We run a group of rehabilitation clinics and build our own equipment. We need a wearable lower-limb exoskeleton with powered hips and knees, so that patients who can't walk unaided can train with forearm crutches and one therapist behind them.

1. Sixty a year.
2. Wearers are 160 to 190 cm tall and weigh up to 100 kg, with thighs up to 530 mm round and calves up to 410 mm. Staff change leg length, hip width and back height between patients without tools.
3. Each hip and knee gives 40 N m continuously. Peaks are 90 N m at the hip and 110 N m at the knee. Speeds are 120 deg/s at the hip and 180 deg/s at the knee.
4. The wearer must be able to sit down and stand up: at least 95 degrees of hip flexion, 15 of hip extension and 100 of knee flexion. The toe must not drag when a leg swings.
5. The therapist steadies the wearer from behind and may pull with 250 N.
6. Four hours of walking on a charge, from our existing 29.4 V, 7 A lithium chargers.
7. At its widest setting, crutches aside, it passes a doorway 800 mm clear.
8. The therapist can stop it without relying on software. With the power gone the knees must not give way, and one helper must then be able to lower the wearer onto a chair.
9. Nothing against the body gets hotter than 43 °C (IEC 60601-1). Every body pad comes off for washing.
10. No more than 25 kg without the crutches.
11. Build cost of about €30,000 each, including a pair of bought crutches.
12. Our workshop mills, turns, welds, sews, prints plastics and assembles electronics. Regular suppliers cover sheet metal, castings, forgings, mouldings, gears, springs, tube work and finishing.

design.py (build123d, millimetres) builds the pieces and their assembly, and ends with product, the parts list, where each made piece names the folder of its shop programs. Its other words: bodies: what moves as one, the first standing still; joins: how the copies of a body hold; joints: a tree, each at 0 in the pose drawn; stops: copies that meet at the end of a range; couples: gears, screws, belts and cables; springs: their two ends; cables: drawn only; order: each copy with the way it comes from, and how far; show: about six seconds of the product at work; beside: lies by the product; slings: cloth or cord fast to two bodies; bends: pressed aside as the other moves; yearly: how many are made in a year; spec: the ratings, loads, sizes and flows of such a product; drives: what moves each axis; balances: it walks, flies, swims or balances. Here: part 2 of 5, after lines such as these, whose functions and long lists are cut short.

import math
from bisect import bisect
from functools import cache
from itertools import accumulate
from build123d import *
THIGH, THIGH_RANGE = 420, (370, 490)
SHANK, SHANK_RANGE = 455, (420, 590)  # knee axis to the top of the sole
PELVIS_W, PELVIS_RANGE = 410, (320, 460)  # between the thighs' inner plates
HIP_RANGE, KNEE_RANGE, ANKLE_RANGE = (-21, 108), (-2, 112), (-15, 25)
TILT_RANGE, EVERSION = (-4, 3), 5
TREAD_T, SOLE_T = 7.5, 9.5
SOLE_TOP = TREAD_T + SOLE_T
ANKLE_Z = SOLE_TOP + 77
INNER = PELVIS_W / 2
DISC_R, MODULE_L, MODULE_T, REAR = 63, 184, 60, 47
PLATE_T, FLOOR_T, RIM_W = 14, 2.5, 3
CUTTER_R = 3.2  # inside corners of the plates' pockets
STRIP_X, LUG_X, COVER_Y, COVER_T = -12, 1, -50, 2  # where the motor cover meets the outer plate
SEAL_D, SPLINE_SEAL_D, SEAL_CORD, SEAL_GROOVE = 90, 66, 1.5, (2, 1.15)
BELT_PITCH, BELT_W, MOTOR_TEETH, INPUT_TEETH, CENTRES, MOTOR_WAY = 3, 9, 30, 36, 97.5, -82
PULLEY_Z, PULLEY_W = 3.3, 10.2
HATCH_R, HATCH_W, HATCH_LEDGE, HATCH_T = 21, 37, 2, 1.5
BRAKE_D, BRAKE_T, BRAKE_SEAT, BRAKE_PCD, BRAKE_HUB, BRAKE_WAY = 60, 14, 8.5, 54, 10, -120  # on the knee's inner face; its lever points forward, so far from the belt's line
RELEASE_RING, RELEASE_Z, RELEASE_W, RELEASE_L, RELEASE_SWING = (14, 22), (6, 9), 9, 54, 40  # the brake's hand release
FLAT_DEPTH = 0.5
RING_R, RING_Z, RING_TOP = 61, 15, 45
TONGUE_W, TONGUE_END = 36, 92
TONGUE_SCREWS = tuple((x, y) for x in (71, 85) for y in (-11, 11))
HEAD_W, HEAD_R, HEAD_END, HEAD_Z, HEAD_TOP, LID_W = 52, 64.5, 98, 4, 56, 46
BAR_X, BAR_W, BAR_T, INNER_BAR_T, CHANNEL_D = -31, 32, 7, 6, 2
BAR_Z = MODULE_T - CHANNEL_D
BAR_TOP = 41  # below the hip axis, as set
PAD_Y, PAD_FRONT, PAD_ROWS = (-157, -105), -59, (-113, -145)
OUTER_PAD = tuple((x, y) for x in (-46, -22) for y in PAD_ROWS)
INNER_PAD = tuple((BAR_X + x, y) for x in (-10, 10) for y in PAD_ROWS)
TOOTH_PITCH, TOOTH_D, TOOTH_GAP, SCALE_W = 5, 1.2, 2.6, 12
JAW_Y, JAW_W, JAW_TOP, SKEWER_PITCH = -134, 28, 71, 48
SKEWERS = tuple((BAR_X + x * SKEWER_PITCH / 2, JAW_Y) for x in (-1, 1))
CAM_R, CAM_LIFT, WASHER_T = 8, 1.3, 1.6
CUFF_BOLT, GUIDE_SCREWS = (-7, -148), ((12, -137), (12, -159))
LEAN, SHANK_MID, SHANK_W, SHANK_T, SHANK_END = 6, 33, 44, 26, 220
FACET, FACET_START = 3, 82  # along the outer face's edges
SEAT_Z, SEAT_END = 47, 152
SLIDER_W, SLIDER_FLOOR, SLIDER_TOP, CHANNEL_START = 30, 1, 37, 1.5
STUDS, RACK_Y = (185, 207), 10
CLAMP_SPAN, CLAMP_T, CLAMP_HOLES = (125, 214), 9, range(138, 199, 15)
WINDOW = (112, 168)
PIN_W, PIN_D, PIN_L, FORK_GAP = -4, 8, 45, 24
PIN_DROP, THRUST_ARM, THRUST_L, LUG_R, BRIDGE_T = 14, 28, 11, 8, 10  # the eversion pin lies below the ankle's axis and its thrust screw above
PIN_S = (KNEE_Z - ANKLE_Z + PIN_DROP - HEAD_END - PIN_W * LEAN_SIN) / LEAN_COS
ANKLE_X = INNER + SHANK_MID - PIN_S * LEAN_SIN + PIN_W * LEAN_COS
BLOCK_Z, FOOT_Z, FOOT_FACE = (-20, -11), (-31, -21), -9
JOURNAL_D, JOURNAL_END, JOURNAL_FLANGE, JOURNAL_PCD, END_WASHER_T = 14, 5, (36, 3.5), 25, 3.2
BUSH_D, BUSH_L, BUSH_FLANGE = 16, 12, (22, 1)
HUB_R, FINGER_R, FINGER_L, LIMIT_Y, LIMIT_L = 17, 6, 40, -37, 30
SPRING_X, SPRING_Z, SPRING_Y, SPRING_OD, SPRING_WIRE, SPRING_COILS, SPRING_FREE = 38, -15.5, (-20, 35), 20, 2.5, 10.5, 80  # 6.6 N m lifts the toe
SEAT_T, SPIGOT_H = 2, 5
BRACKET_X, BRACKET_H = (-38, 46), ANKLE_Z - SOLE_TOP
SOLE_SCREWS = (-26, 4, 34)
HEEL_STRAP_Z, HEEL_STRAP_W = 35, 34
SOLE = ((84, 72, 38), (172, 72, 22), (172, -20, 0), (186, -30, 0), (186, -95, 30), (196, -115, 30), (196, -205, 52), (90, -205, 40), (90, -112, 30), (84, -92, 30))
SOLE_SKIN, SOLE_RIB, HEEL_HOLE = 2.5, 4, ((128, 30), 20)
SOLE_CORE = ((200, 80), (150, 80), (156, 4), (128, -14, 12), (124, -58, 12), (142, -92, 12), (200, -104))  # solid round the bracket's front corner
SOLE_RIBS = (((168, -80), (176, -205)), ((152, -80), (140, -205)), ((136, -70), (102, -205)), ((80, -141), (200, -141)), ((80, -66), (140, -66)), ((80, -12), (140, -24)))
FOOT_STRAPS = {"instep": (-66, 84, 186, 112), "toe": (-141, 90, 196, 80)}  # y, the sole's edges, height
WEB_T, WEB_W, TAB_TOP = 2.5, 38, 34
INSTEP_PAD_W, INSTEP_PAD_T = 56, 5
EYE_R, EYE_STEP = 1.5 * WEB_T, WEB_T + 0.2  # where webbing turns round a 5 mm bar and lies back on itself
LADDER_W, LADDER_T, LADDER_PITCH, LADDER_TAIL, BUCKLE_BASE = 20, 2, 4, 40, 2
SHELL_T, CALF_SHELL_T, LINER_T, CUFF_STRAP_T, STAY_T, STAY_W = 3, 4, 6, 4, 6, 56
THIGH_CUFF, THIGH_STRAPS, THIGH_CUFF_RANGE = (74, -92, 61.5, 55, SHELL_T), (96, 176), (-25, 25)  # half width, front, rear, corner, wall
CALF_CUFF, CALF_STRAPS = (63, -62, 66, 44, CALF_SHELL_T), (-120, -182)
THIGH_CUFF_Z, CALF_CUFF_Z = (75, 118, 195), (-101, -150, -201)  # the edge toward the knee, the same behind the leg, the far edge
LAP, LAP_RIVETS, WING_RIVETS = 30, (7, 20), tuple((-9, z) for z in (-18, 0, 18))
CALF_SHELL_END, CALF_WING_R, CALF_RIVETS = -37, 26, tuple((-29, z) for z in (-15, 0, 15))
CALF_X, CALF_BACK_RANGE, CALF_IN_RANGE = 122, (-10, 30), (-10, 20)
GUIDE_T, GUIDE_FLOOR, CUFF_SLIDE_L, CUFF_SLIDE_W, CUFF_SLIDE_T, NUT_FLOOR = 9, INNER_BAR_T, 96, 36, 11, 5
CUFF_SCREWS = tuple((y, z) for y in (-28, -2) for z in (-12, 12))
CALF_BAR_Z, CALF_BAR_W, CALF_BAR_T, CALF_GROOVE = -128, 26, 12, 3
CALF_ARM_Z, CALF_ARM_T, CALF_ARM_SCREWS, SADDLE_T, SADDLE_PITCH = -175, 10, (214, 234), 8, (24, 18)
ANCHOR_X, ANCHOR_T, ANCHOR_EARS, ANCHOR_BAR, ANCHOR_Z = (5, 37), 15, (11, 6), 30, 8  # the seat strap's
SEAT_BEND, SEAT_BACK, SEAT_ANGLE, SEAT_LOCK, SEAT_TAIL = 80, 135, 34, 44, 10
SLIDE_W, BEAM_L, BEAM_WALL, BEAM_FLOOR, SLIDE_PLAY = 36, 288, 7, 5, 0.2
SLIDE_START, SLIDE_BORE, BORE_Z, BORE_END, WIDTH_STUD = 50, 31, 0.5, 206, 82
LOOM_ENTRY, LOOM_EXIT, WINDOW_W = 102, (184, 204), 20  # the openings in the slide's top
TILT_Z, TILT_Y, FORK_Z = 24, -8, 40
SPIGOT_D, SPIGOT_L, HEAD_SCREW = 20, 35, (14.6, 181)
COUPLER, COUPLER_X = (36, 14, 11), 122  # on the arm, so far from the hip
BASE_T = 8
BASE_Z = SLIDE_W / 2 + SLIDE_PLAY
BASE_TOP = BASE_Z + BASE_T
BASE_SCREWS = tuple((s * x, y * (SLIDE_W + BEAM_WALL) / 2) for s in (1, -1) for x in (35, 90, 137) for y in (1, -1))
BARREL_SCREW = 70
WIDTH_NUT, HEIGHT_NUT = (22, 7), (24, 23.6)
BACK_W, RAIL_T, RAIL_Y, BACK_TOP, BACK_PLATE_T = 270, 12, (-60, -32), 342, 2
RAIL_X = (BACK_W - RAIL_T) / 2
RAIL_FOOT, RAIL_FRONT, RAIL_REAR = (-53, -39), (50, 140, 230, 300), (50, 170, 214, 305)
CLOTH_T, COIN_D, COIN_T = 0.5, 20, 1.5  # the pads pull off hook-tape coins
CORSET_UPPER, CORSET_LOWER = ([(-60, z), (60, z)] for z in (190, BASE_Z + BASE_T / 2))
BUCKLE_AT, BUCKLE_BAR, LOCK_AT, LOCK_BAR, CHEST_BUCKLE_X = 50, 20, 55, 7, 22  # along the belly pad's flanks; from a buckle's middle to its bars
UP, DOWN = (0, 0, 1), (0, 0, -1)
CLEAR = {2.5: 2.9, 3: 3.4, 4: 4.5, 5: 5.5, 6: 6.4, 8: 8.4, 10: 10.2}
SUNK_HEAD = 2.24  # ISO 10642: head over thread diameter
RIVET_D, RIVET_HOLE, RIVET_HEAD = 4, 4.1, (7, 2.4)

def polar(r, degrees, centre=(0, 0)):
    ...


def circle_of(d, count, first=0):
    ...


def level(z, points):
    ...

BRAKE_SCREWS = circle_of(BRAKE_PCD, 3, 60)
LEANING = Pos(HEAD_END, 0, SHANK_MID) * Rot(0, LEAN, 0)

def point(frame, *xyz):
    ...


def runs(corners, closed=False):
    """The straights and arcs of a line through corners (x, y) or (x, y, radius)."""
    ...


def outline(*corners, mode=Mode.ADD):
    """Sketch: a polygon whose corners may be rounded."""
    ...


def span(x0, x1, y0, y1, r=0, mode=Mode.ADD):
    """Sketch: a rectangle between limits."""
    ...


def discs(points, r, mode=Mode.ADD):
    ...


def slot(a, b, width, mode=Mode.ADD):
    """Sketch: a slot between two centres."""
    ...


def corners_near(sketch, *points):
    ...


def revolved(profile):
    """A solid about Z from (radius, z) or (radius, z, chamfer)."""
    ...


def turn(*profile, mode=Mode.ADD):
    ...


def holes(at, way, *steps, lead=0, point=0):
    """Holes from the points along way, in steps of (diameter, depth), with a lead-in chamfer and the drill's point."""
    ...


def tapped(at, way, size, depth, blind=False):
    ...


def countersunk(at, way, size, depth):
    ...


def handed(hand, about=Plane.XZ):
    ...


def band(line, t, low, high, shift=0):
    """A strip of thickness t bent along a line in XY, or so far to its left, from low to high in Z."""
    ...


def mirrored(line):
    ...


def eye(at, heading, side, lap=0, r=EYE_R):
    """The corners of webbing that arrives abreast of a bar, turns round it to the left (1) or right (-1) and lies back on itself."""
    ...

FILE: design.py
@cache
def make_annulus(bore, outside, z, height):
    """A plain bought ring: rotor, bearing ring, encoder ring, washer."""
    with BuildPart() as part:
        with BuildSketch(Plane.XY.offset(z)):
            Circle(outside / 2)
            Circle(bore / 2, mode=Mode.SUBTRACT)
        extrude(amount=height)
    return part.part


def release_arm(angle):
    """Sketch: the arm of the brake's hand release."""
    slot((0, 0), polar(RELEASE_L - RELEASE_W / 2, angle), RELEASE_W)


@cache
def make_brake():
    """Closed at its back; z = 0 lies on the inner face, and its spigot sits in the belt's opening, which is cut in one set-up with the reducer's pilot."""
    spigot = HATCH_R - 0.03
    with BuildPart() as part:
        turn((7.3, -FLOOR_T), (spigot, -FLOOR_T, 0.3), (spigot, 0), (BRAKE_D / 2, 0), (BRAKE_D / 2, BRAKE_T, 2), (0, BRAKE_T), (0, BRAKE_HUB + 1.5), (7.3, BRAKE_HUB + 1.5), (7.3, 5.1), (23, 5.1), (23, 2.9), (7.3, 2.9))
        with BuildSketch(Plane.XY.offset(RELEASE_Z[0])):
            Circle(RELEASE_RING[1])
            outline((0, 0), *(polar(RELEASE_L, s * RELEASE_SWING / 2) for s in (1, -1)))
            for s in (1, -1):
                release_arm(s * RELEASE_SWING / 2)
            Circle(RELEASE_RING[0], mode=Mode.SUBTRACT)
        extrude(amount=RELEASE_Z[1] - RELEASE_Z[0], mode=Mode.SUBTRACT)
        with BuildSketch(Plane.XY.offset(BRAKE_SEAT)):
            for x, y in BRAKE_SCREWS:
                slot((x, y), (2 * x, 2 * y), 6)
        extrude(amount=BRAKE_T, mode=Mode.SUBTRACT)
        holes(level(0, BRAKE_SCREWS), UP, (CLEAR[3], BRAKE_SEAT))
    return part.part


@cache
def make_brake_lever():
    """A ball ramp that lifts the armature and drops into a detent past its top, so that it stays released until it is turned back.
    Its arm ends inside the knee's disc, where neither chair nor helper can knock it."""
    with BuildPart() as part:
        with BuildSketch(Plane.XY.offset(RELEASE_Z[0] + 0.03)):
            Circle(RELEASE_RING[1] - 0.05)
            release_arm(-RELEASE_SWING / 2)
            Circle(RELEASE_RING[0] + 0.05, mode=Mode.SUBTRACT)
        extrude(amount=RELEASE_Z[1] - RELEASE_Z[0] - 0.06)
        with BuildSketch(Plane.XY.offset(RELEASE_Z[0] + 1)):
            slot(*(polar(r, -RELEASE_SWING / 2) for r in (BRAKE_D / 2 + RELEASE_W, RELEASE_L - RELEASE_W / 2)), RELEASE_W - 2)
        extrude(amount=BRAKE_T - RELEASE_Z[0] - 1)
    return part.part


@cache
def make_brake_disc():
    """Floats on the flat of the knee's input shaft."""
    with BuildPart() as part:
        turn((0, 0), (7, 0), (7, 3), (22.5, 3), (22.5, 5), (7, 5), (7, BRAKE_HUB), (0, BRAKE_HUB))
        with BuildSketch():
            Circle(5.02)
            span(5.02 - FLAT_DEPTH, 6, -5, 5, mode=Mode.SUBTRACT)
        extrude(amount=BRAKE_T, mode=Mode.SUBTRACT)
    return part.part


def pulley_r(teeth):
    return teeth * BELT_PITCH / math.pi / 2 - 0.38


@cache
def make_pulley(teeth, bore):
    r, rim = pulley_r(teeth), (PULLEY_W - BELT_W) / 2 - 0.1
    with BuildPart() as part:
        with BuildSketch():
            Circle(r)
            discs(circle_of(2 * r - 0.5, teeth), 0.9, Mode.SUBTRACT)
        extrude(amount=PULLEY_W)
        for z in (0, PULLEY_W - rim):
            turn((0, z), (r + 1.5, z), (r + 1.5, z + rim), (0, z + rim))
        with BuildSketch():
            Circle(bore / 2)
            span(bore / 2 - FLAT_DEPTH + 0.01, bore, -bore, bore, mode=Mode.SUBTRACT)
        extrude(amount=PULLEY_W, mode=Mode.SUBTRACT)
        tapped([(0, 0, PULLEY_W / 2)], (1, 0, 0), 3, r)
    return part.part


@cache
def make_belt():
    """From the reducer's axis along +X to the motor's."""
    big, small = pulley_r(INPUT_TEETH), pulley_r(MOTOR_TEETH)
    wrap = math.degrees(math.acos((big - small) / CENTRES))
    with BuildPart() as belt:
        with BuildSketch(Plane.XY.offset(PULLEY_Z + (PULLEY_W - BELT_W) / 2)):
            for more, mode in ((1.3, Mode.ADD), (0, Mode.SUBTRACT)):
                a, b = ([polar(r + more, w, (x, 0)) for w in (wrap, far, -wrap)] for r, x, far in ((big, 0, 180), (small, CENTRES, 0)))
                add(Face(Wire([Edge.make_three_point_arc(*a), Edge.make_line(a[2], b[2]), Edge.make_three_point_arc(*b[::-1]), Edge.make_line(b[0], a[0])])), mode=mode)
        extrude(amount=BELT_W)
    return belt.part


@cache
def make_seal(d):
    with BuildPart() as ring:
        Torus((d + SEAL_CORD) / 2, SEAL_CORD / 2)
    return ring.part


@cache
def make_coupler(plug):
    """One half of the leg loom's in-line coupler, along X from where the two meet."""
    length, w, h = COUPLER
    with BuildPart() as part:
        with BuildSketch(Plane.YZ):
            RectangleRounded(w, h, 2)
        extrude(amount=length / 2 if plug else -length / 2)
        with BuildSketch(Plane.YZ):
            outline((1.5 - w / 2, 1.5 - h / 2), (w / 2 - 1.5, 1.5 - h / 2), (w / 2 - 1.5, h / 2 - 4), (w / 2 - 4, h / 2 - 1.5), (1.5 - w / 2, h / 2 - 1.5))
        extrude(amount=-8, mode=Mode.ADD if plug else Mode.SUBTRACT)
    return part.part


@cache
def make_cover_post():
    """Hexagon standoff, male and female."""
    length = MODULE_T - COVER_T - PLATE_T
    with BuildPart() as post:
        with BuildSketch():
            RegularPolygon(2.75, 6, major_radius=False)
        extrude(amount=length)
        turn((0, 0), (1.5, 0), (1.5, -6, 0.3), (0, -6))
        tapped([(0, 0, length)], DOWN, 3, 8)
    return post.part


# ================================================================ The thigh's slide
BAR_END = BAR_TOP - THIGH  # in the knee module's frame
BAR_STOP = (BAR_X, -JAW_Y - THIGH_RANGE[1] - JAW_W / 2 - 3.5)


@cache
def make_thigh_bar(hand):
    """Fast to the knee module; its two racks set the thigh's length in steps of 5."""
    left, right, top = BAR_X - BAR_W / 2, BAR_X + BAR_W / 2, BAR_Z + BAR_T
    first = -JAW_Y - THIGH_RANGE[0] + 3 * TOOTH_PITCH
    with BuildPart() as bar:
        with BuildSketch(Plane.XY.offset(BAR_Z)):
            outline((left, BAR_END, 4), (right, BAR_END, 4), (right, PAD_Y[1], 5), (PAD_FRONT, PAD_Y[1], 5), (PAD_FRONT, PAD_Y[0], 5), (left, PAD_Y[0]))
            span(left - 4, left, PAD_Y[0] - 4, PAD_Y[0] + 4, mode=Mode.SUBTRACT)
            discs([(left - 4, PAD_Y[0])], 4, Mode.SUBTRACT)
        extrude(amount=BAR_T)
        with BuildSketch(Plane.XY.offset(top)):
            slot((BAR_X, first - SCALE_W / 2), (BAR_X, BAR_END - SCALE_W), SCALE_W)
            for k in range(31):
                span(left - 1, right + 1, first - k * TOOTH_PITCH - TOOTH_GAP / 2, first - k * TOOTH_PITCH + TOOTH_GAP / 2)
        extrude(amount=-TOOTH_D, mode=Mode.SUBTRACT)
        countersunk(level(top, OUTER_PAD), DOWN, 5, BAR_T)
        tapped(level(BAR_Z, [BAR_STOP]), UP, 4, BAR_T)
        handed(hand)
    return bar.part


@cache
def make_inner_bar():
    with BuildPart() as bar:
        with BuildSketch():
            span(-BAR_W / 2, BAR_W / 2, BAR_END, PAD_Y[1], 4)
        extrude(amount=-INNER_BAR_T)
        countersunk([(x - BAR_X, y, -INNER_BAR_T) for x, y in INNER_PAD], UP, 5, INNER_BAR_T)
    return bar.part


@cache
def make_jaw(toothed):
    """Bridges a thigh bar: z = 0 lies on the bar. The outer one bites into the racks, the inner one is the skewers' nut."""
    legs, back = (BAR_T - CHANNEL_D - 0.5, JAW_TOP - BAR_Z - BAR_T) if toothed else (INNER_BAR_T - 0.5, 7)
    eyes = [(x - BAR_X, 0) for x, _ in SKEWERS]
    with BuildPart() as jaw:
        with BuildSketch(Plane.XY.offset(-legs)):
            RectangleRounded(SKEWER_PITCH + 16, JAW_W, 11)
        extrude(amount=legs + back)
        chamfer(jaw.edges().group_by(Axis.Z)[-1], 1.5)
        with BuildSketch():
            Rectangle(BAR_W + 0.1, 2 * JAW_W)
        extrude(amount=-legs, mode=Mode.SUBTRACT)
        if toothed:
            with BuildSketch():
                with GridLocations(0, TOOTH_PITCH, 1, 5):
                    Rectangle(BAR_W - 6, TOOTH_GAP - 0.3)
            extrude(amount=0.2 - TOOTH_D)
        holes(level(back, eyes), DOWN, (CLEAR[6] if toothed else 6, legs + back))
    return jaw.part


CAM_PIVOT = CAM_R + CAM_LIFT
SKEWER_L = JAW_TOP + INNER_BAR_T + 7


@cache
def make_cam_blade(size, length):
    """The eccentric and blade of a quick-release lever, shut; z = 0 is the washer that it presses."""
    half = size + 0.5
    with BuildPart() as blade:
        with BuildSketch(Plane.XZ):
            discs([(0, CAM_R)], CAM_R)
            outline((0, CAM_PIVOT), (16, CAM_PIVOT + 4, 6), (length, CAM_PIVOT + 4, 1.5), (length, CAM_PIVOT + 8, 1.5), (10, CAM_PIVOT + 9, 10), (-2, CAM_PIVOT + 6))
        extrude(amount=half, both=True)
        with BuildSketch(Plane.XZ):
            span(-2 * CAM_R, size / 2, -1, CAM_PIVOT + size / 2)
        extrude(amount=size / 2 + 0.1, both=True, mode=Mode.SUBTRACT)
        holes([(0, -half, CAM_PIVOT)], (0, 1, 0), (size + 1.1, 2 * half))
    return blade.part


@cache
def make_cam_stud(size, length):
    """The stud and pivot of a quick-release lever; z = 0 is the work, under the washer."""
    pivot = WASHER_T + CAM_PIVOT
    with BuildPart() as stud:
        turn((0, pivot), (size / 2, pivot), (size / 2, -length, 0.5), (0, -length))
        with BuildSketch(Plane.XZ):
            discs([(0, pivot)], size / 2 + 0.5)
        extrude(amount=size + 0.5, both=True)
    return stud.part


# ================================================================ Shank, ankle and foot
SHANK_TRAVEL = (SHANK_RANGE[0] - SHANK, SHANK_RANGE[1] - SHANK)
SLIDER_BACK = -SHANK_T / 2 - 0.3  # proud of the channel, so that the clamp plate bears on it
CLAMP_TEETH = [STUDS[0] + k * TOOTH_PITCH for k in range(5)]


def tongue_socket(frame):
    """Cuts the round shoulder, the pocket and the threads by which a link sits on an output ring's tongue."""
    with BuildSketch(Plane(frame)) as shoulder:
        Circle(HEAD_R)
    extrude(shoulder.sketch, amount=MODULE_T, mode=Mode.SUBTRACT)
    for width, end, z in ((TONGUE_W, TONGUE_END + 0.3, RING_Z), (LID_W + 0.2, TONGUE_END + 3.1, RING_TOP - 0.3)):
        with BuildSketch(Plane(frame).offset(z)) as pocket:
            span(40, end, -width / 2, width / 2, 6.5)
        extrude(pocket.sketch, amount=MODULE_T, mode=Mode.SUBTRACT)
    tapped([point(frame, *p, RING_Z) for p in TONGUE_SCREWS], DOWN, 5, RING_Z)


@cache
def make_tongue_lid():
    with BuildPart() as lid:
        with BuildSketch(Plane.XY.offset(RING_TOP)):
            span(40, TONGUE_END + 3, -LID_W / 2, LID_W / 2, 6.5)
            Circle(HEAD_R, mode=Mode.SUBTRACT)
        extrude(amount=HEAD_TOP - RING_TOP)
        holes(level(HEAD_TOP, TONGUE_SCREWS), DOWN, (9.5, 5.5), (CLEAR[5], HEAD_TOP - RING_TOP))
    return lid.part


@cache
def make_shank():
    """The head on the knee's tongue and a channel that leans inward toward the ankle."""
    side = lambda s, w, r=0: (*point(LEANING, s, 0, w)[::2], r)
    half = SHANK_T / 2
    with BuildPart() as shank:
        with BuildSketch(Plane.XZ):
            outline((55, HEAD_Z), (HEAD_END - 2, HEAD_Z), side(6, -half, 6.5), side(SHANK_END, -half), side(SHANK_END, half - 3), side(SHANK_END - 3, half), side(72, half, 20),
                    (SEAT_END, SEAT_Z), (HEAD_END + 9, SEAT_Z, 6.5), (HEAD_END, HEAD_TOP), (55, HEAD_TOP))
        extrude(amount=HEAD_W / 2, both=True)
        with BuildSketch():
            for s in (1, -1):
                span(HEAD_END, 400, s * SHANK_W / 2, s * HEAD_W)
        extrude(amount=MODULE_T, both=True, mode=Mode.SUBTRACT)
        tongue_socket(Location())
        for s in (1, -1):
            edge, tip = s * (SHANK_W / 2 + 0.3), half - FACET - 0.3
            with BuildSketch(Plane(LEANING * Plane.YZ.offset(FACET_START).location)):
                outline((edge, tip), (edge + 4, tip + 4), (edge - 4, tip + 4))
            extrude(amount=SHANK_END, mode=Mode.SUBTRACT)
            add(revolved([(0, 0), (4, 4), (0, 4)]).moved(LEANING * Pos(FACET_START, edge, tip)), mode=Mode.SUBTRACT)  # where the cutter runs out
        with BuildSketch(Plane(LEANING).offset(SLIDER_FLOOR)):
            wall = [(CHANNEL_START, SLIDER_W / 2, 5.5), (SHANK_END - 3, SLIDER_W / 2, 0), (SHANK_END + 3, SLIDER_W / 2 + 2, 0)]  # the mouth flares
            outline(*wall, *[(x, -y, r) for x, y, r in wall[::-1]])
        extrude(amount=-SHANK_MID, mode=Mode.SUBTRACT)
        with BuildSketch(Plane(LEANING)):  # the window and the holes of the studs
            slot((WINDOW[0], 0), (WINDOW[1], 0), 7)
            discs([(s, 0) for s in STUDS], CLEAR[6] / 2)
        extrude(amount=SHANK_T, mode=Mode.SUBTRACT)
        with BuildSketch(Plane.XY.offset(SEAT_Z)):  # guide of the calf bracket
            span(-CALF_BAR_Z - CALF_BAR_W / 2 - 0.15, -CALF_BAR_Z + CALF_BAR_W / 2 + 0.15, -HEAD_W, HEAD_W)
        extrude(amount=-CALF_GROOVE, mode=Mode.SUBTRACT)
        tapped([(-CALF_BAR_Z, 0, SEAT_Z)], DOWN, 8, 22)
    return shank.part


@cache
def make_shank_slider():
    """Slides in the shank's channel; two racks set its length in steps of 5, and its fork carries the ankle block on the eversion pin."""
    fork, half, bridge = SHANK_END - SHANK_TRAVEL[0] + 1.2, SLIDER_W / 2 - 0.04, PIN_W + LUG_R
    with BuildPart() as slider:
        with BuildSketch(Plane.XY.offset(SLIDER_BACK)):
            right = [(SLIDER_TOP, half, 6), (fork, half, CUTTER_R), (fork, SHANK_W / 2, 0), (fork + 7, SHANK_W / 2, 0)]
            outline(*right, *[(x, -y, r) for x, y, r in right[::-1]])
        extrude(amount=SLIDER_FLOOR - SLIDER_BACK)
        with BuildSketch(Plane.XZ):
            outline((fork, SLIDER_BACK), (PIN_S - 24, SLIDER_BACK), (PIN_S + 10, PIN_W - LUG_R + 1, 8), (PIN_S + 10, bridge + BRIDGE_T, 12), (fork, bridge + BRIDGE_T))
        extrude(amount=SHANK_W / 2, both=True)
        with BuildSketch(Plane.XY.offset(bridge)):
            span(PIN_S - THRUST_ARM - 6, PIN_S + 30, -FORK_GAP / 2, FORK_GAP / 2, 3.2)
        extrude(amount=-SHANK_T, mode=Mode.SUBTRACT)
        with BuildSketch():
            slot((STUDS[0] - SHANK_TRAVEL[1], 0), (STUDS[1] - SHANK_TRAVEL[0], 0), 6.1)
        extrude(amount=SHANK_T, both=True, mode=Mode.SUBTRACT)
        with BuildSketch(Plane.XY.offset(SLIDER_BACK)):  # a tick for each 5 of shank length, read at the clamp plate's lower edge
            for length in range(SHANK_RANGE[0], SHANK_RANGE[1] + 1, 5):
                s = CLAMP_SPAN[1] + SHANK - length
                slot((s, 4.5), (s, 7.5 if length % 10 == 0 else 5.5), 1.1)
        extrude(amount=0.3, mode=Mode.SUBTRACT)
        with BuildSketch(Plane.XY.offset(SLIDER_BACK)):
            for s in range(CLAMP_TEETH[0] - SHANK_TRAVEL[1], CLAMP_TEETH[-1] - SHANK_TRAVEL[0] + 1, TOOTH_PITCH):
                for way in (1, -1):
                    slot((s, way * RACK_Y), (s, way * SLIDER_W), TOOTH_GAP)
        extrude(amount=TOOTH_D, mode=Mode.SUBTRACT)
        holes([(PIN_S, -SHANK_W / 2, PIN_W)], (0, 1, 0), (PIN_D, SHANK_W))
        tapped([(PIN_S - THRUST_ARM, 0, bridge)], UP, 8, BRIDGE_T)
    return slider.part


@cache
def make_clamp_plate():
    """The nut of the shank's two cam levers; its teeth bite into the slider's racks."""
    with BuildPart() as plate:
        with BuildSketch(Plane.XY.offset(SLIDER_BACK)):
            span(*CLAMP_SPAN, -SHANK_W / 2, SHANK_W / 2, 4)
        extrude(amount=-CLAMP_T)
        chamfer(plate.edges().group_by(Axis.Z)[0], 2)
        with BuildSketch(Plane.XY.offset(SLIDER_BACK)):
            with Locations(*((s, way * (RACK_Y + SLIDER_W / 2 - 0.5) / 2) for s in CLAMP_TEETH for way in (1, -1))):
                Rectangle(TOOTH_GAP - 0.3, SLIDER_W / 2 - 0.5 - RACK_Y)
        extrude(amount=TOOTH_D - 0.2)
        tapped([(s, 0, SLIDER_BACK) for s in STUDS], DOWN, 6, CLAMP_T)
        for way in (1, -1):
            holes([(s, way * SHANK_W / 2, SLIDER_BACK - 3.5) for s in CLAMP_HOLES], (0, -way, 0), (3.5, 8), point=1)
    return plate.part


FINGER_TAPER = math.degrees(math.asin((HUB_R - FINGER_R) / FINGER_L))


def finger(angle=0):
    """Sketch: the ankle's stop, which tapers from the hub to its tip, so far turned to the rear."""
    tip = polar(FINGER_L, angle - 90)
    flanks = angle - FINGER_TAPER, angle + 180 + FINGER_TAPER
    Circle(HUB_R)
    discs([tip], FINGER_R)
    outline(polar(HUB_R, flanks[0]), polar(HUB_R, flanks[1]), polar(FINGER_R, flanks[1], tip), polar(FINGER_R, flanks[0], tip))


@cache
def make_ankle_block(hand):
    """Rocks on the eversion pin between two facets; the ankle's bushes fill its whole depth. It carries the stop finger and the spring's upper seat."""
    low, top, clear, r = BLOCK_Z[0], SPRING_Y[1] + SEAT_T, SPRING_X - SPRING_OD / 2 - 3.5, LUG_R - 0.02
    facet = lambda y, tilt: ((r + y * math.sin(math.radians(tilt))) / math.cos(math.radians(tilt)), y - PIN_DROP)  # a tangent to the lug's round
    head, foot = facet(THRUST_ARM + 2, LEAN), facet(-9, LEAN + EVERSION)
    with BuildPart() as block:
        with BuildSketch(Plane.XY.offset(low)) as blank:
            finger()
            outline((-6, 8), (12, 0), (clear, top, 3.2), (SPRING_X + 8, top), (SPRING_X + 8, top + 10, 3), (13, top + 12, 8))
            fillet(corners_near(blank, (15, 8), (-2, 17)), 3.2)
        extrude(amount=BLOCK_Z[1] - low)
        with BuildSketch(Plane.ZY):
            outline((BLOCK_Z[1], head[1]), head, polar(r / math.cos(math.radians(EVERSION / 2)), -LEAN - EVERSION / 2, (0, -PIN_DROP)), foot, (BLOCK_Z[1], foot[1]))
        extrude(amount=FORK_GAP / 2 - 0.02, both=True)
        with BuildSketch(Plane.XY.offset(BLOCK_Z[1])):  # room for the clamp plate at the shortest setting
            span(-10, SHANK_W / 2 + 2, 28, top + 20, 3.2)
        extrude(amount=-3.5, mode=Mode.SUBTRACT)
        with BuildSketch(Plane.XY.offset(JOURNAL_END - BUSH_FLANGE[1] - 0.1)):  # for the outer bush's flange and the end washer
            Rectangle(2 * FORK_GAP, BUSH_FLANGE[0] + 0.4)
        extrude(amount=LUG_R + BRIDGE_T, mode=Mode.SUBTRACT)
        holes([(-FORK_GAP / 2, -PIN_DROP, 0)], (1, 0, 0), (PIN_D, FORK_GAP))
        holes([(0, 0, low)], UP, (BUSH_D, JOURNAL_END - low), lead=0.6)
        tapped([(SPRING_X, top, SPRING_Z)], (0, 1, 0), 4, 12)
        handed(hand)
    return block.part


JOURNAL_SCREWS = circle_of(JOURNAL_PCD, 4, 45)
LIMIT_TIP = HUB_R  # the limit screw is drawn backed off; screwed in 10, it stops the ankle upright


@cache
def make_foot_bracket(hand):
    """The ankle pin is screwed to its web; the flanks of its recess are the ankle's stops."""
    (front, rear), seat = BRACKET_X, SPRING_Y[0] - SEAT_T
    with BuildPart() as bracket:
        with BuildSketch(Plane.XY.offset(FOOT_Z[0])):
            outline((front, -BRACKET_H), (rear, -BRACKET_H), (rear, seat, 2), (22, seat, 6), (17, 19, 16), (-17, 19, 16), (front, 8 - BRACKET_H, 10))
        extrude(amount=FOOT_FACE - FOOT_Z[0])
        with BuildSketch(Plane.XY.offset(FOOT_Z[1])):
            span(front - 5, rear, seat, 30)
            for angle in ANKLE_RANGE:
                finger(-angle)
            outline((0, 0), *(polar(FINGER_L, -90 - a) for a in ANKLE_RANGE))
            SlotArc(Edge.make_circle(FINGER_L + 0.5, start_angle=-89 - ANKLE_RANGE[1], end_angle=-91 - ANKLE_RANGE[0]), 2 * FINGER_R)
        extrude(amount=MODULE_T, mode=Mode.SUBTRACT)
        with BuildSketch(Plane.XY.offset(FOOT_Z[0])):  # between the sole's screws
            for a, b in zip(SOLE_SCREWS, SOLE_SCREWS[1:]):
                span(a + 6, b - 6, 8 - BRACKET_H, -52, 6)
        extrude(amount=16, mode=Mode.SUBTRACT)
        holes([(0, 0, FOOT_Z[0])], UP, (JOURNAL_D, FOOT_Z[1] - FOOT_Z[0]), lead=0.6)
        tapped(level(FOOT_Z[0], JOURNAL_SCREWS), UP, 4, FOOT_Z[1] - FOOT_Z[0])
        tapped([(x, -BRACKET_H, FOOT_Z[1]) for x in SOLE_SCREWS], (0, 1, 0), 5, 13, blind=True)
        tapped([(rear, LIMIT_Y, SPRING_Z - 1)], (-1, 0, 0), 8, rear - LIMIT_TIP + 2)
        tapped([(rear, HEEL_STRAP_Z - ANKLE_Z, FOOT_Z[1])], (-1, 0, 0), 4, 9, blind=True)
        tapped([(SPRING_X, seat, SPRING_Z)], (0, -1, 0), 4, 7, blind=True)
        handed(hand)
    return bracket.part


@cache
def make_ankle_bush():
    """Wrapped flanged bush to ISO 3547, as pressed; z = 0 is under its flange."""
    bore, (flange, t) = JOURNAL_D / 2 + 0.01, BUSH_FLANGE
    with BuildPart() as bush:
        turn((bore, -t), (flange / 2, -t), (flange / 2, 0), (BUSH_D / 2 + 0.02, 0), (BUSH_D / 2 + 0.02, BUSH_L - t, 0.4), (bore, BUSH_L - t))
    return bush.part


@cache
def make_spring_seat():
    """z = 0 lies on the block or the bracket."""
    spigot, top = SPRING_OD / 2 - SPRING_WIRE - 0.2, SEAT_T + SPIGOT_H
    with BuildPart() as seat:
        turn((CLEAR[4] / 2, 0), (SPRING_OD / 2, 0), (SPRING_OD / 2, SEAT_T), (spigot, SEAT_T), (spigot, top, 1.5), (CLEAR[4] / 2, top))
    return seat.part


@cache
def make_shoulder_screw():
    """Shoulder screw ISO 7379; z = 0 is under its head."""
    with BuildPart() as pin:
        turn((0, -PIN_L - 11), (3, -PIN_L - 11, 0.6), (3, -PIN_L), (PIN_D / 2 - 0.01, -PIN_L, 0.3), (PIN_D / 2 - 0.01, 0), (6.5, 0), (6.5, 5.5, 0.6), (0, 5.5))
        hex_socket(5.5, 4, 3.3)
    return pin.part


@cache
def make_thrust_screw(length):
    """M8, with a flattened ball that lies flat on a slanted face; z = 0 is the flat."""
    with BuildPart() as screw:
        turn((0, 0), (2.25, 0), (2.75, 1.3), (4, 1.3, 0.7), (4, length, 0.7), (0, length))
        hex_socket(length, 4, 3)
    return screw.part


@cache
def make_ankle_pin():
    """One diameter from its flange, through the foot bracket's web, to its end; it leaves the block 0.1 of end play."""
    r, (flange, t) = JOURNAL_D / 2 - 0.015, JOURNAL_FLANGE
    with BuildPart() as pin:
        turn((0, FOOT_Z[0] - t), (flange / 2, FOOT_Z[0] - t, 1), (flange / 2, FOOT_Z[0], 0.3), (r, FOOT_Z[0]), (r, JOURNAL_END, 0.6), (0, JOURNAL_END))
        countersunk(level(FOOT_Z[0] - t, JOURNAL_SCREWS), UP, 4, t)
        tapped([(0, 0, JOURNAL_END)], DOWN, 5, 11, blind=True)
    return pin.part


@cache
def make_end_washer():
    with BuildPart() as washer:
        turn((CLEAR[5] / 2, 0), (BUSH_FLANGE[0] / 2 - 0.5, 0), (BUSH_FLANGE[0] / 2 - 0.5, END_WASHER_T, 0.8), (SUNK_HEAD * 2.5, END_WASHER_T), (CLEAR[5] / 2, END_WASHER_T - (SUNK_HEAD * 5 - CLEAR[5]) / 2))
    return washer.part


@cache
def make_ankle_spring():
    with BuildPart() as spring:
        turn((SPRING_OD / 2 - SPRING_WIRE, 0), (SPRING_OD / 2, 0), (SPRING_OD / 2, SPRING_Y[1] - SPRING_Y[0]), (SPRING_OD / 2 - SPRING_WIRE, SPRING_Y[1] - SPRING_Y[0]))
    return spring.part


STRAP_SCREWS = [(x, y) for y, inside, outside, _ in FOOT_STRAPS.values() for x in (inside + 10, outside - 10)]

@cache
def make_sole(side):
    """Solid where the forefoot's load passes into the bracket, and ribbed from beneath elsewhere."""
    c, (heel, heel_r) = 5.2, HEEL_HOLE
    with BuildSketch() as cutter_path:
        outline(*SOLE)
        offset(amount=-SOLE_RIB - c)
        outline(*SOLE_CORE, mode=Mode.SUBTRACT)
        discs([heel], heel_r + SOLE_RIB + c, Mode.SUBTRACT)
        for ends in SOLE_RIBS:
            slot(*ends, SOLE_RIB + 2 * c, Mode.SUBTRACT)
        for x, y in STRAP_SCREWS:  # lands under the straps
            span(x - 9 - c, x + 9 + c, y - 8 - c, y + 8 + c, c + 3, Mode.SUBTRACT)
    with BuildPart() as sole:
        with BuildSketch(Plane.XY.offset(TREAD_T)) as blank:
            outline(*SOLE)
            span(150, ANKLE_X + FOOT_FACE, *BRACKET_X, 3)
            fillet(corners_near(blank, (SOLE[1][0], BRACKET_X[1]), (SOLE[3][0], BRACKET_X[0])), 3.2)
            discs([heel], heel_r, Mode.SUBTRACT)
        extrude(amount=SOLE_T)
        with BuildSketch(Plane.XY.offset(TREAD_T)):
            add([face for face in cutter_path.faces() if face.area > 20])
            offset(amount=c)
        extrude(amount=SOLE_T - SOLE_SKIN, mode=Mode.SUBTRACT)
        countersunk([(ANKLE_X + FOOT_Z[1], y, TREAD_T) for y in SOLE_SCREWS], UP, 5, SOLE_T)
        tapped(level(TREAD_T, STRAP_SCREWS), UP, 4, SOLE_T)
        handed(side, Plane.YZ)
    return sole.part


@cache
def make_tread(side):
    """Rubber, notched for the straps and between the lugs of its rim."""
    with BuildPart() as tread:
        with BuildSketch():
            outline(*SOLE)
            for y, inside, outside, _ in FOOT_STRAPS.values():
                for x0, x1 in ((inside - 10, inside + 20), (outside - 20, outside + 10)):
                    span(x0, x1, y - WEB_W / 2 - 1, y + WEB_W / 2 + 1, 3, Mode.SUBTRACT)
            for x, y in ((118, -202), (140, -205), (163, -201), (84, -20), (84, 10), (105, 68), (135, 72)):
                discs([(x, y)], 5, Mode.SUBTRACT)
        extrude(amount=TREAD_T)
        handed(side, Plane.YZ)
    return tread.part


# A foot strap's frame: X from the sole's middle toward its inner edge, Y up.
def foot_strap_line(name):
    """From under the sole's inner edge over the shoe; it ends as a free tongue under the ladder strap."""
    _, inside, outside, top = FOOT_STRAPS[name]
    half, under = (outside - inside) / 2, TREAD_T - WEB_T / 2
    inner = [(half - 18, under), (half + EYE_R, under, EYE_R), (half + EYE_R, top - 34, 30), (32, top, 22)]
    return inner + [(-32, top, 22), (-(32 + half + EYE_R) / 2, top - 17)]


def foot_ladder_line(name):
    """From its tab on the sole's outer edge over the shoe and through the buckle."""
    _, inside, outside, top = FOOT_STRAPS[name]
    x, y = (outside - inside) / 2 + EYE_R + (WEB_T + LADDER_T) / 2, top + (WEB_T + LADDER_T) / 2 + BUCKLE_BASE
    return (-x, SOLE_TOP), (-x, top - 32, 30), (-33, y, 22), (LADDER_TAIL, y)


@cache
def make_foot_strap(name):
    line = foot_strap_line(name)
    with BuildPart() as strap:
        band(line, WEB_T, -WEB_W / 2, WEB_W / 2)
        holes([(line[0][0] + 8, TREAD_T, 0)], (0, -1, 0), (CLEAR[4], WEB_T))
    return strap.part


def lining(total, cloth, inward):
    """Thickness and shift of a pad's foam, or of the cloth on its inward side."""
    return (CLOTH_T, inward * (total - CLOTH_T) / 2) if cloth else (total - CLOTH_T, -inward * CLOTH_T / 2)


def instep_layer(cloth):
    t, shift = lining(INSTEP_PAD_T, cloth, 1)
    return t, shift + (WEB_T + INSTEP_PAD_T) / 2


INSTEP_PAD_LINE = mirrored(foot_strap_line("instep")[:-3:-1]) + foot_strap_line("instep")[-2:]


@cache
def make_instep_pad(cloth):
    t, shift = instep_layer(cloth)
    with BuildPart() as pad:
        band(INSTEP_PAD_LINE, t, -INSTEP_PAD_W / 2, INSTEP_PAD_W / 2, shift)
    return pad.part


TAB_LINE = [(18, TREAD_T - WEB_T / 2), (-EYE_R, TREAD_T - WEB_T / 2, EYE_R), (-EYE_R, TAB_TOP)]


@cache
def make_foot_tab():
    """Wraps the sole's outer edge, which is at x = 0; a ladder strap is sewn to it."""
    with BuildPart() as tab:
        band(TAB_LINE, WEB_T, -WEB_W / 2, WEB_W / 2)
        holes([(10, TREAD_T, 0)], (0, -1, 0), (CLEAR[4], WEB_T))
    return tab.part


HEEL_LINE = [(ANKLE_X + BLOCK_Z[1], BRACKET_X[1] + WEB_T / 2), (164, BRACKET_X[1] + WEB_T / 2, 8), (152, 74, 16), (FOOT_STRAPS["instep"][1] - 2.5 * WEB_T, 74, 44), (FOOT_STRAPS["instep"][1] - 2.5 * WEB_T, FOOT_STRAPS["instep"][0] - 12)]


@cache
def make_heel_strap():
    with BuildPart() as strap:
        band(HEEL_LINE, WEB_T, -HEEL_STRAP_W / 2, HEEL_STRAP_W / 2)
        holes([(ANKLE_X + FOOT_Z[1], BRACKET_X[1], 0)], (0, 1, 0), (CLEAR[4], WEB_T))
    return strap.part


@cache
def make_ratchet_buckle():
    """Lies on z = 0; its ladder strap runs through it along X, under the lever and the pawl."""
    clear = BUCKLE_BASE + LADDER_T + 1.3
    with BuildPart() as buckle:
        with BuildSketch():
            RectangleRounded(44, 28, 4)
        extrude(amount=11)
        with BuildSketch(Plane.XY.offset(BUCKLE_BASE)):
            Rectangle(50, LADDER_W + 1)
        extrude(amount=10, mode=Mode.SUBTRACT)
        with BuildSketch(Plane.XZ):
            outline((-20, clear), (-11, clear), (-10, BUCKLE_BASE + LADDER_T), (-9, clear), (-4, clear), (-4, 9), (-10, 12, 3), (-20, 8, 1))
            outline((0, clear), (12, clear), (23, 12, 1), (20, 15, 2), (0, 12, 4))
        extrude(amount=LADDER_W / 2 + 0.5, both=True)
        for x in (-9, 6):
            for s in (1, -1):
                holes([(x, 14 * s, 8)], (0, -s, 0), (4, 1))
    return buckle.part


@cache
def make_ladder_strap(line, riveted=False):
    """The buckle's toothed strap, from its fixed end to its tail; the teeth are on the line's left."""
    path = Wire(runs(line))
    with BuildPart() as strap:
        band(line, LADDER_T, -LADDER_W / 2, LADDER_W / 2)
        with BuildSketch():
            for k in range(2, int((path.length - LAP) / LADDER_PITCH)):
                u = 1 - k * LADDER_PITCH / path.length
                way = path.tangent_at(u)
                with Locations(path.position_at(u) + Vector(UP).cross(way) * (LADDER_T / 2)):
                    Rectangle(1.8, 2, rotation=math.degrees(math.atan2(way.Y, way.X)))
        extrude(amount=LADDER_W / 2 - 1.5, both=True)
        if riveted:
            holes([(line[0][0] + LADDER_T / 2, line[0][1] - LAP + y, 0) for y in LAP_RIVETS], (-1, 0, 0), (RIVET_HOLE, LADDER_T))
    return strap.part


# ================================================================ Cuffs
def shell_line(cuff, inset=0):
    """Round the back of the leg, from the outer side to the inner."""
    half, front, rear, r, _ = cuff
    return [(half - inset, front + r), (half - inset, rear - inset, r - inset), (inset - half, rear - inset, r - inset), (inset - half, front + r)]


def cuff_band(cuff, line, t, heights, more=0, shift=0):
    """A strip round the leg that is cut back behind the knee, so that thigh and calf cuff pass each other; an ear stays at each side for a strap."""
    _, front, rear, r, _ = cuff
    way = math.copysign(1, heights[0] - heights[2])
    edge, waist, far = heights[0] + way * more, heights[1] + way * more, heights[2] - way * more
    band(line, t, *sorted((edge, far)), shift)
    with BuildSketch(Plane.YZ) as scallop:
        outline((front, edge), (front + r + LAP + 2, edge, 5), (rear - r - 2, waist, 5), (2 * rear, waist), (2 * rear, edge + way), (front, edge + way))
    extrude(scallop.sketch, amount=200, both=True, mode=Mode.SUBTRACT)


def lap_rivets(cuff, heights, x):
    return [(x, cuff[1] + cuff[3] + y, z) for z in heights for y in LAP_RIVETS]


def cuff_strap_line(cuff):
    """From its free tongue, which lies under the ladder strap, round the front of the leg to its lap on the cuff's inner side."""
    half, front, _, r, t = cuff
    tongue, lap = half + (t - CUFF_STRAP_T) / 2, -half - (t + CUFF_STRAP_T) / 2
    return [(tongue, front + r - 2), (tongue, front, r - 4), (lap, front, r), (lap, front + r + LAP)]


def cuff_ladder_line(cuff):
    """From its rivets on the cuff's outer side through the buckle. Its tail lies on round the inner side, and lets a thigh of 590 or a calf of 460 in."""
    half, front, _, r, t = cuff
    x, y, lying = half + (t + LADDER_T) / 2, front - (CUFF_STRAP_T + LADDER_T) / 2 - BUCKLE_BASE, (CUFF_STRAP_T + LADDER_T) / 2
    tail = cuff_strap_line(cuff)[-1][0] - lying
    return (x, front + r + LAP), (x, y, r), (tail, y, r + lying), (tail, front + r + LAP - 4)


STAY_Z, STAY_END, STAY_BACK = -CUFF_BOLT[1], THIGH_CUFF[3] - THIGH_CUFF[0], THIGH_CUFF[2] + SHELL_T / 2 + STAY_T
THIGH_SHELL_LINE = [*shell_line(THIGH_CUFF)[:2], (STAY_END, THIGH_CUFF[2])]
STAY_LINE = [*shell_line(THIGH_CUFF, -(SHELL_T + STAY_T) / 2)[:2], (STAY_END, STAY_BACK - STAY_T / 2)]
WING_LINE = [(-STAY_END, STAY_BACK + SHELL_T / 2), (-THIGH_CUFF[0], STAY_BACK + SHELL_T / 2, THIGH_CUFF[3]), shell_line(THIGH_CUFF)[-1]]


def wing_holes(z):
    holes([(x, THIGH_CUFF[2] - SHELL_T, z + dz) for x, dz in WING_RIVETS], (0, 1, 0), (RIVET_HOLE, 3 * SHELL_T + STAY_T))


@cache
def make_thigh_shell(side):
    """The outer side and the back of the thigh cuff; the stay's screws lie sunk in it."""
    x = THIGH_CUFF[0] - SHELL_T
    with BuildPart() as shell:
        cuff_band(THIGH_CUFF, THIGH_SHELL_LINE, SHELL_T, THIGH_CUFF_Z)
        holes([(x, y, z + STAY_Z) for y, z in CUFF_SCREWS], (1, 0, 0), (10.5, 2 * SHELL_T))
        holes(lap_rivets(THIGH_CUFF, THIGH_STRAPS, x), (1, 0, 0), (RIVET_HOLE, 2 * SHELL_T))
        wing_holes(STAY_Z)
        handed(side, Plane.YZ)
    return shell.part


@cache
def make_thigh_wing(side):
    """The cuff's inner side is cloth: it closes in on a slim thigh, and nothing hard lies between the legs at a narrow pelvis."""
    with BuildPart() as wing:
        cuff_band(THIGH_CUFF, WING_LINE, SHELL_T, THIGH_CUFF_Z)
        wing_holes(STAY_Z)
        handed(side, Plane.YZ)
    return wing.part


@cache
def make_cuff_stay():
    """Backs the thigh shell from its slide to beyond the middle of the leg; it serves either side."""
    front, neck = THIGH_CUFF[1], THIGH_CUFF[1] + THIGH_CUFF[3] + LAP + 1
    with BuildPart() as stay:
        band(STAY_LINE, STAY_T, -STAY_W / 2, STAY_W / 2)
        with BuildSketch(Plane.YZ):
            for s in (1, -1):
                outline((front, s * CUFF_SLIDE_W / 2), (neck, s * CUFF_SLIDE_W / 2, 3), (neck + 11, s * (STAY_W / 2 + 1)), (front, s * (STAY_W / 2 + 1)))
        extrude(amount=2 * THIGH_CUFF[0], mode=Mode.SUBTRACT)
        holes([(THIGH_CUFF[0], y, z) for y, z in CUFF_SCREWS], (1, 0, 0), (CLEAR[5], SHELL_T + STAY_T))
        wing_holes(0)
    return stay.part


SADDLE_SCREWS = [(x * SADDLE_PITCH[0] / 2, y * SADDLE_PITCH[1] / 2) for x in (1, -1) for y in (1, -1)]
CALF_SHELL_LINE = [*shell_line(CALF_CUFF)[:2], (CALF_SHELL_END, CALF_CUFF[2])]
CALF_WING_LINE = [(-SADDLE_PITCH[0] / 2 - 8, CALF_CUFF[2] + CALF_SHELL_T), (-CALF_CUFF[0], CALF_CUFF[2] + CALF_SHELL_T, CALF_WING_R), shell_line(CALF_CUFF)[-1]]


def calf_wing_holes():
    holes([(x, CALF_CUFF[2] - CALF_SHELL_T, CALF_ARM_Z + z) for x, z in CALF_RIVETS], (0, 1, 0), (RIVET_HOLE, 3 * CALF_SHELL_T))


@cache
def make_calf_shell(side):
    """The outer side and the back of the calf cuff; metal, for it passes the knee's torque to the shin."""
    half, _, rear, _, t = CALF_CUFF
    with BuildPart() as shell:
        cuff_band(CALF_CUFF, CALF_SHELL_LINE, t, CALF_CUFF_Z)
        countersunk([(x, rear - t / 2, CALF_ARM_Z + z) for x, z in SADDLE_SCREWS], (0, 1, 0), 5, t)
        holes(lap_rivets(CALF_CUFF, CALF_STRAPS, half - t), (1, 0, 0), (RIVET_HOLE, 2 * t))
        calf_wing_holes()
        handed(side, Plane.YZ)
    return shell.part


@cache
def make_calf_wing(side):
    """The cuff's inner side is cloth, like the thigh's: it opens for a stout calf."""
    with BuildPart() as wing:
        cuff_band(CALF_CUFF, CALF_WING_LINE, CALF_SHELL_T, CALF_CUFF_Z)
        calf_wing_holes()
        handed(side, Plane.YZ)
    return wing.part


def liner_line(cuff):
    return shell_line(cuff, (cuff[4] + LINER_T) / 2)


@cache
def make_liner(cuff, heights, cloth):
    t, shift = lining(LINER_T, cloth, 1)
    with BuildPart() as liner:
        cuff_band(cuff, liner_line(cuff), t, heights, 2, shift)
    return liner.part


@cache
def make_cuff_strap(cuff):
    with BuildPart() as strap:
        band(cuff_strap_line(cuff), CUFF_STRAP_T, -WEB_W / 2, WEB_W / 2)
    return strap.part


@cache
def make_cuff_guide():
    """On the knee module's inner face; its groove keeps the cuff slide level. The origin is on the clamp bolt."""
    with BuildPart() as guide:
        with BuildSketch():
            span(-7, 27, -CUFF_SLIDE_W / 2 - 4, CUFF_SLIDE_W / 2 + 4, 3)
        extrude(amount=GUIDE_T)
        with BuildSketch(Plane.XY.offset(GUIDE_FLOOR)):
            Rectangle(80, CUFF_SLIDE_W + 0.1)
        extrude(amount=GUIDE_T, mode=Mode.SUBTRACT)
        holes([(0, 0, 0)], UP, (CLEAR[6], GUIDE_T))
        countersunk([(x - CUFF_BOLT[0], y - CUFF_BOLT[1], GUIDE_FLOOR) for x, y in GUIDE_SCREWS], DOWN, 4, GUIDE_FLOOR)
    return guide.part


@cache
def make_cuff_slide():
    """Carries the thigh cuff fore and aft and bears on both its guide and the inner bar; a square nut runs in its stepped slot."""
    with BuildPart() as slide:
        with BuildSketch():
            RectangleRounded(CUFF_SLIDE_L, CUFF_SLIDE_W, 5)
        extrude(amount=CUFF_SLIDE_T)
        with BuildSketch():
            slot((THIGH_CUFF_RANGE[0], 0), (THIGH_CUFF_RANGE[1], 0), 6.1)
        extrude(amount=CUFF_SLIDE_T, mode=Mode.SUBTRACT)
        with BuildSketch(Plane.XY.offset(NUT_FLOOR)):
            RectangleRounded(68, 10.4, 3.2)
        extrude(amount=CUFF_SLIDE_T, mode=Mode.SUBTRACT)
        tapped([(y - CUFF_BOLT[0], z, 0) for y, z in CUFF_SCREWS], UP, 5, CUFF_SLIDE_T)
    return slide.part


@cache
def make_square_nut():
    with BuildPart() as nut:
        with BuildSketch():
            Rectangle(10, 10)
            Circle(3, mode=Mode.SUBTRACT)
        extrude(amount=5)
    return nut.part


CALF_BAR_X = INNER + SEAT_Z - CALF_GROOVE + CALF_BAR_T / 2
CALF_ARM_Y = CALF_CUFF[2] + CALF_SHELL_T / 2 + SADDLE_T  # the arm's front face
CALF_BAR_LINE = [(CALF_BAR_X, -CALF_BACK_RANGE[1] - SHANK_W / 2), (CALF_BAR_X, CALF_ARM_Y - CALF_BAR_T / 2, 12.5), (CALF_ARM_SCREWS[0] - 10, CALF_ARM_Y - CALF_BAR_T / 2)]


@cache
def make_calf_bracket():
    """An angle from the shank round to the back; at every setting it bears on the shank's whole width."""
    with BuildPart() as bracket:
        band(CALF_BAR_LINE, CALF_BAR_T, -CALF_BAR_W / 2, CALF_BAR_W / 2)
        with BuildSketch(Plane.YZ.offset(CALF_BAR_X)):
            slot((-CALF_BACK_RANGE[1], 0), (-CALF_BACK_RANGE[0], 0), 8.1)
        extrude(amount=CALF_BAR_T, both=True, mode=Mode.SUBTRACT)
        tapped([(x, CALF_ARM_Y, 0) for x in CALF_ARM_SCREWS], (0, -1, 0), 6, CALF_BAR_T)
    return bracket.part


@cache
def make_calf_arm():
    """Cranked down from the bracket, clear of the thigh cuff when the knee is bent; it serves either side. Flat: X outward, Y up from the bracket."""
    half, drop, (inner, outer) = CALF_BAR_W / 2, CALF_ARM_Z - CALF_BAR_Z, CALF_ARM_SCREWS
    near, far = CALF_X - CALF_IN_RANGE[1], CALF_X - CALF_IN_RANGE[0]
    with BuildPart() as arm:
        with BuildSketch():
            outline((outer + 10, half, 4), (inner + 4, half, 12), (far + 21, drop + half, 7), (near - 13, drop + half, 6), (near - 13, drop - half, 6), (far + 30, drop - half, 20), (outer - 4, -half, 12), (outer + 10, -half, 4))
            slot((near, drop), (far, drop), 6.1, Mode.SUBTRACT)
        extrude(amount=CALF_ARM_T)
        holes([(x, 0, 0) for x in CALF_ARM_SCREWS], UP, (CLEAR[6], CALF_ARM_T))
    return arm.part


@cache
def make_calf_saddle():
    with BuildPart() as saddle:
        with BuildSketch():
            RectangleRounded(SADDLE_PITCH[0] + 12, CALF_BAR_W + 8, 3)
        extrude(amount=SADDLE_T + 2)
        with BuildSketch(Plane.XY.offset(SADDLE_T)):
            Rectangle(50, CALF_BAR_W + 0.3)
        extrude(amount=2, mode=Mode.SUBTRACT)
        tapped([(0, 0, 0)], UP, 6, SADDLE_T)
        tapped(level(0, SADDLE_SCREWS), UP, 5, SADDLE_T)
    return saddle.part


ANCHOR_GAP = WEB_W + 1
SEAT_EYE = (PIN_D + WEB_T) / 2
SEAT_CORNER = (INNER - ANCHOR_Z - SEAT_EYE, SEAT_BEND)


def seat_spot(along, out=0):
    """On the seat strap's left flank, so far from its outer corner and outside its middle."""
    return polar(out, 90 - SEAT_ANGLE, polar(along, 180 - SEAT_ANGLE, SEAT_CORNER))


def seat_turn(out):
    """Where the flank turns in behind the wearer."""
    return (*seat_spot((SEAT_BACK + out - seat_spot(0, out)[1]) / math.sin(math.radians(SEAT_ANGLE)), out), 60 + out)


# The seat strap is drawn through a ladder lock on each flank, and its tails let it out by 200; a tab is sewn round each lock and its anchor's bar.
SEAT_HALF = [(SEAT_TAIL, SEAT_BACK + EYE_STEP), seat_turn(EYE_STEP), *eye(seat_spot(SEAT_LOCK + LOCK_BAR), -SEAT_ANGLE, 1)[::-1], seat_turn(0)]
SEAT_LINES = {"strap": SEAT_HALF + mirrored(SEAT_HALF[::-1]),
              "tab": [*eye((SEAT_CORNER[0], ANCHOR_BAR), -90, 1, 24, SEAT_EYE)[::-1], (*SEAT_CORNER, 16), *eye(seat_spot(SEAT_LOCK - LOCK_BAR), 180 - SEAT_ANGLE, -1, 17)]}


@cache
def make_seat_strap(part):
    with BuildPart() as strap:
        band(SEAT_LINES[part], WEB_T, -WEB_W / 2, WEB_W / 2)
    return strap.part


@cache
def make_strap_anchor():
    """A fork on the hip module's inner face; the ground shank of a shoulder screw across it is the seat strap's bar. X to the rear, Z toward the wearer."""
    ends = -ANCHOR_GAP / 2 - ANCHOR_EARS[0], ANCHOR_GAP / 2 + ANCHOR_EARS[1]
    with BuildPart() as anchor:
        with BuildSketch():
            span(*ANCHOR_X, *ends, 2)
            span(ANCHOR_BAR - 9, ANCHOR_X[1] + 10, -ANCHOR_GAP / 2, ANCHOR_GAP / 2, CUTTER_R, Mode.SUBTRACT)
        extrude(amount=ANCHOR_T)
        countersunk([(x, y - CUFF_BOLT[1], ANCHOR_T) for x, y in GUIDE_SCREWS], DOWN, 4, ANCHOR_T)
        holes([(ANCHOR_BAR, ends[1], ANCHOR_Z)], (0, -1, 0), (PIN_D + 0.1, ANCHOR_EARS[1]))
        tapped([(ANCHOR_BAR, ends[0], ANCHOR_Z)], (0, 1, 0), 6, ANCHOR_EARS[0])
    return anchor.part


# ================================================================ Pelvis
PELVIS_TRAVEL = tuple((w - PELVIS_W) / 2 for w in PELVIS_RANGE)
BEAM_HALF = SLIDE_W / 2 + BEAM_WALL
BEAM_BOTTOM = -SLIDE_W / 2 - BEAM_FLOOR
TILT_X = INNER + TILT_Z


@cache
def make_pelvis_beam():
    """A channel across the back in which both slides run; the base plate closes it."""
    with BuildPart() as beam:
        with BuildSketch(Plane.YZ):
            span(-BEAM_HALF, BEAM_HALF, BEAM_BOTTOM, BASE_Z)
            span(-SLIDE_W / 2 - 0.04, SLIDE_W / 2 + 0.04, -SLIDE_W / 2, BASE_Z, mode=Mode.SUBTRACT)
        extrude(amount=BEAM_L / 2, both=True)
        with BuildSketch():
            for x in (-43, 0, 43):
                slot((x - 6, 0), (x + 6, 0), 24)
        extrude(amount=BEAM_BOTTOM, mode=Mode.SUBTRACT)
        holes([(s * WIDTH_STUD, 0, BEAM_BOTTOM) for s in (1, -1)], UP, (CLEAR[6], BEAM_FLOOR))
        tapped(level(BASE_Z, BASE_SCREWS), DOWN, 4, 10, blind=True)
        tapped([(s * BARREL_SCREW, BEAM_HALF, 0) for s in (1, -1)], (0, -1, 0), 4, BEAM_WALL)
    return beam.part


@cache
def make_base_plate():
    with BuildPart() as plate:
        with BuildSketch(Plane.XY.offset(BASE_Z)):
            right = [(BEAM_L / 2, BEAM_HALF, 2), (BEAM_L / 2, -BEAM_HALF - 3, 2), (BACK_W / 2 + 2, -BEAM_HALF - 3, 4), (BACK_W / 2 + 2, RAIL_Y[0], 2)]
            outline(*right, *[(-x, y, r) for x, y, r in right[::-1]])
            for s in (1, -1):  # ways for the looms and for air
                span(s * 4, s * 110, -13, 13, 8, Mode.SUBTRACT)
                span(s * 8, s * 48, -51, -32, 6, Mode.SUBTRACT)
        extrude(amount=BASE_T)
        countersunk(level(BASE_TOP, BASE_SCREWS), DOWN, 4, BASE_T)
        countersunk([(s * RAIL_X, y, BASE_Z) for s in (1, -1) for y in RAIL_FOOT], UP, 5, BASE_T)
        tapped([(x, RAIL_Y[0], z) for x, z in CORSET_LOWER], (0, 1, 0), 4, 8.2, blind=True)
    return plate.part


@cache
def make_pelvis_slide():
    """Sets the pelvis's width. It is bored for the loom and closed all round where the hip's torque twists it; the facets of its end are the hip tilt's stops."""
    half, reach = SLIDE_W / 2, FORK_Z - TILT_Z - 0.03
    facet = lambda z, tilt: (TILT_X + (reach - abs(z - TILT_Y) * math.sin(math.radians(tilt))) / math.cos(math.radians(tilt)), z)
    nose = (TILT_RANGE[1] + TILT_RANGE[0]) / 2
    with BuildPart() as slide:
        with BuildSketch(Plane.XZ):
            outline((SLIDE_START, -half), facet(-half, -TILT_RANGE[0]), (*polar(reach / math.cos(math.radians((TILT_RANGE[1] - TILT_RANGE[0]) / 2)), nose, (TILT_X, TILT_Y)), reach), facet(half, TILT_RANGE[1]), (SLIDE_START, half))
        extrude(amount=half - 0.02, both=True)
        holes([(SLIDE_START, 0, BORE_Z)], (1, 0, 0), (SLIDE_BORE, BORE_END - SLIDE_START))
        with BuildSketch():
            for ends in ((SLIDE_START - 10, LOOM_ENTRY), LOOM_EXIT):
                span(*ends, -WINDOW_W / 2, WINDOW_W / 2, 7)
        extrude(amount=half, mode=Mode.SUBTRACT)
        with BuildSketch():
            slot((WIDTH_STUD - PELVIS_TRAVEL[1], 0), (WIDTH_STUD - PELVIS_TRAVEL[0], 0), 6.1)
        extrude(amount=-half, mode=Mode.SUBTRACT)
        holes([(TILT_X, -half, TILT_Y)], (0, 1, 0), (CLEAR[10], SLIDE_W))
        holes([(TILT_X, 0, half)], DOWN, (SPIGOT_D, SLIDE_W), lead=0.5)
    return slide.part


@cache
def make_nut_plate(length, width):
    with BuildPart() as plate:
        with BuildSketch():
            RectangleRounded(length, width, 3)
        extrude(amount=6)
        tapped([(0, 0, 0)], UP, 6, 6)
    return plate.part


@cache
def make_width_nut():
    """A segment that lies in the slide's bore; z = 0 is the bore's axis."""
    length, height = WIDTH_NUT
    with BuildPart() as nut:
        with BuildSketch(Plane.YZ):
            Circle(SLIDE_BORE / 2 - 0.01)
            span(-11, 11, -SLIDE_BORE, height - SLIDE_BORE / 2, mode=Mode.INTERSECT)
        extrude(amount=length / 2, both=True)
        tapped([(0, 0, height - SLIDE_BORE / 2)], DOWN, 6, height)
    return nut.part


FORK_REAR = SLIDE_W / 2 + 10
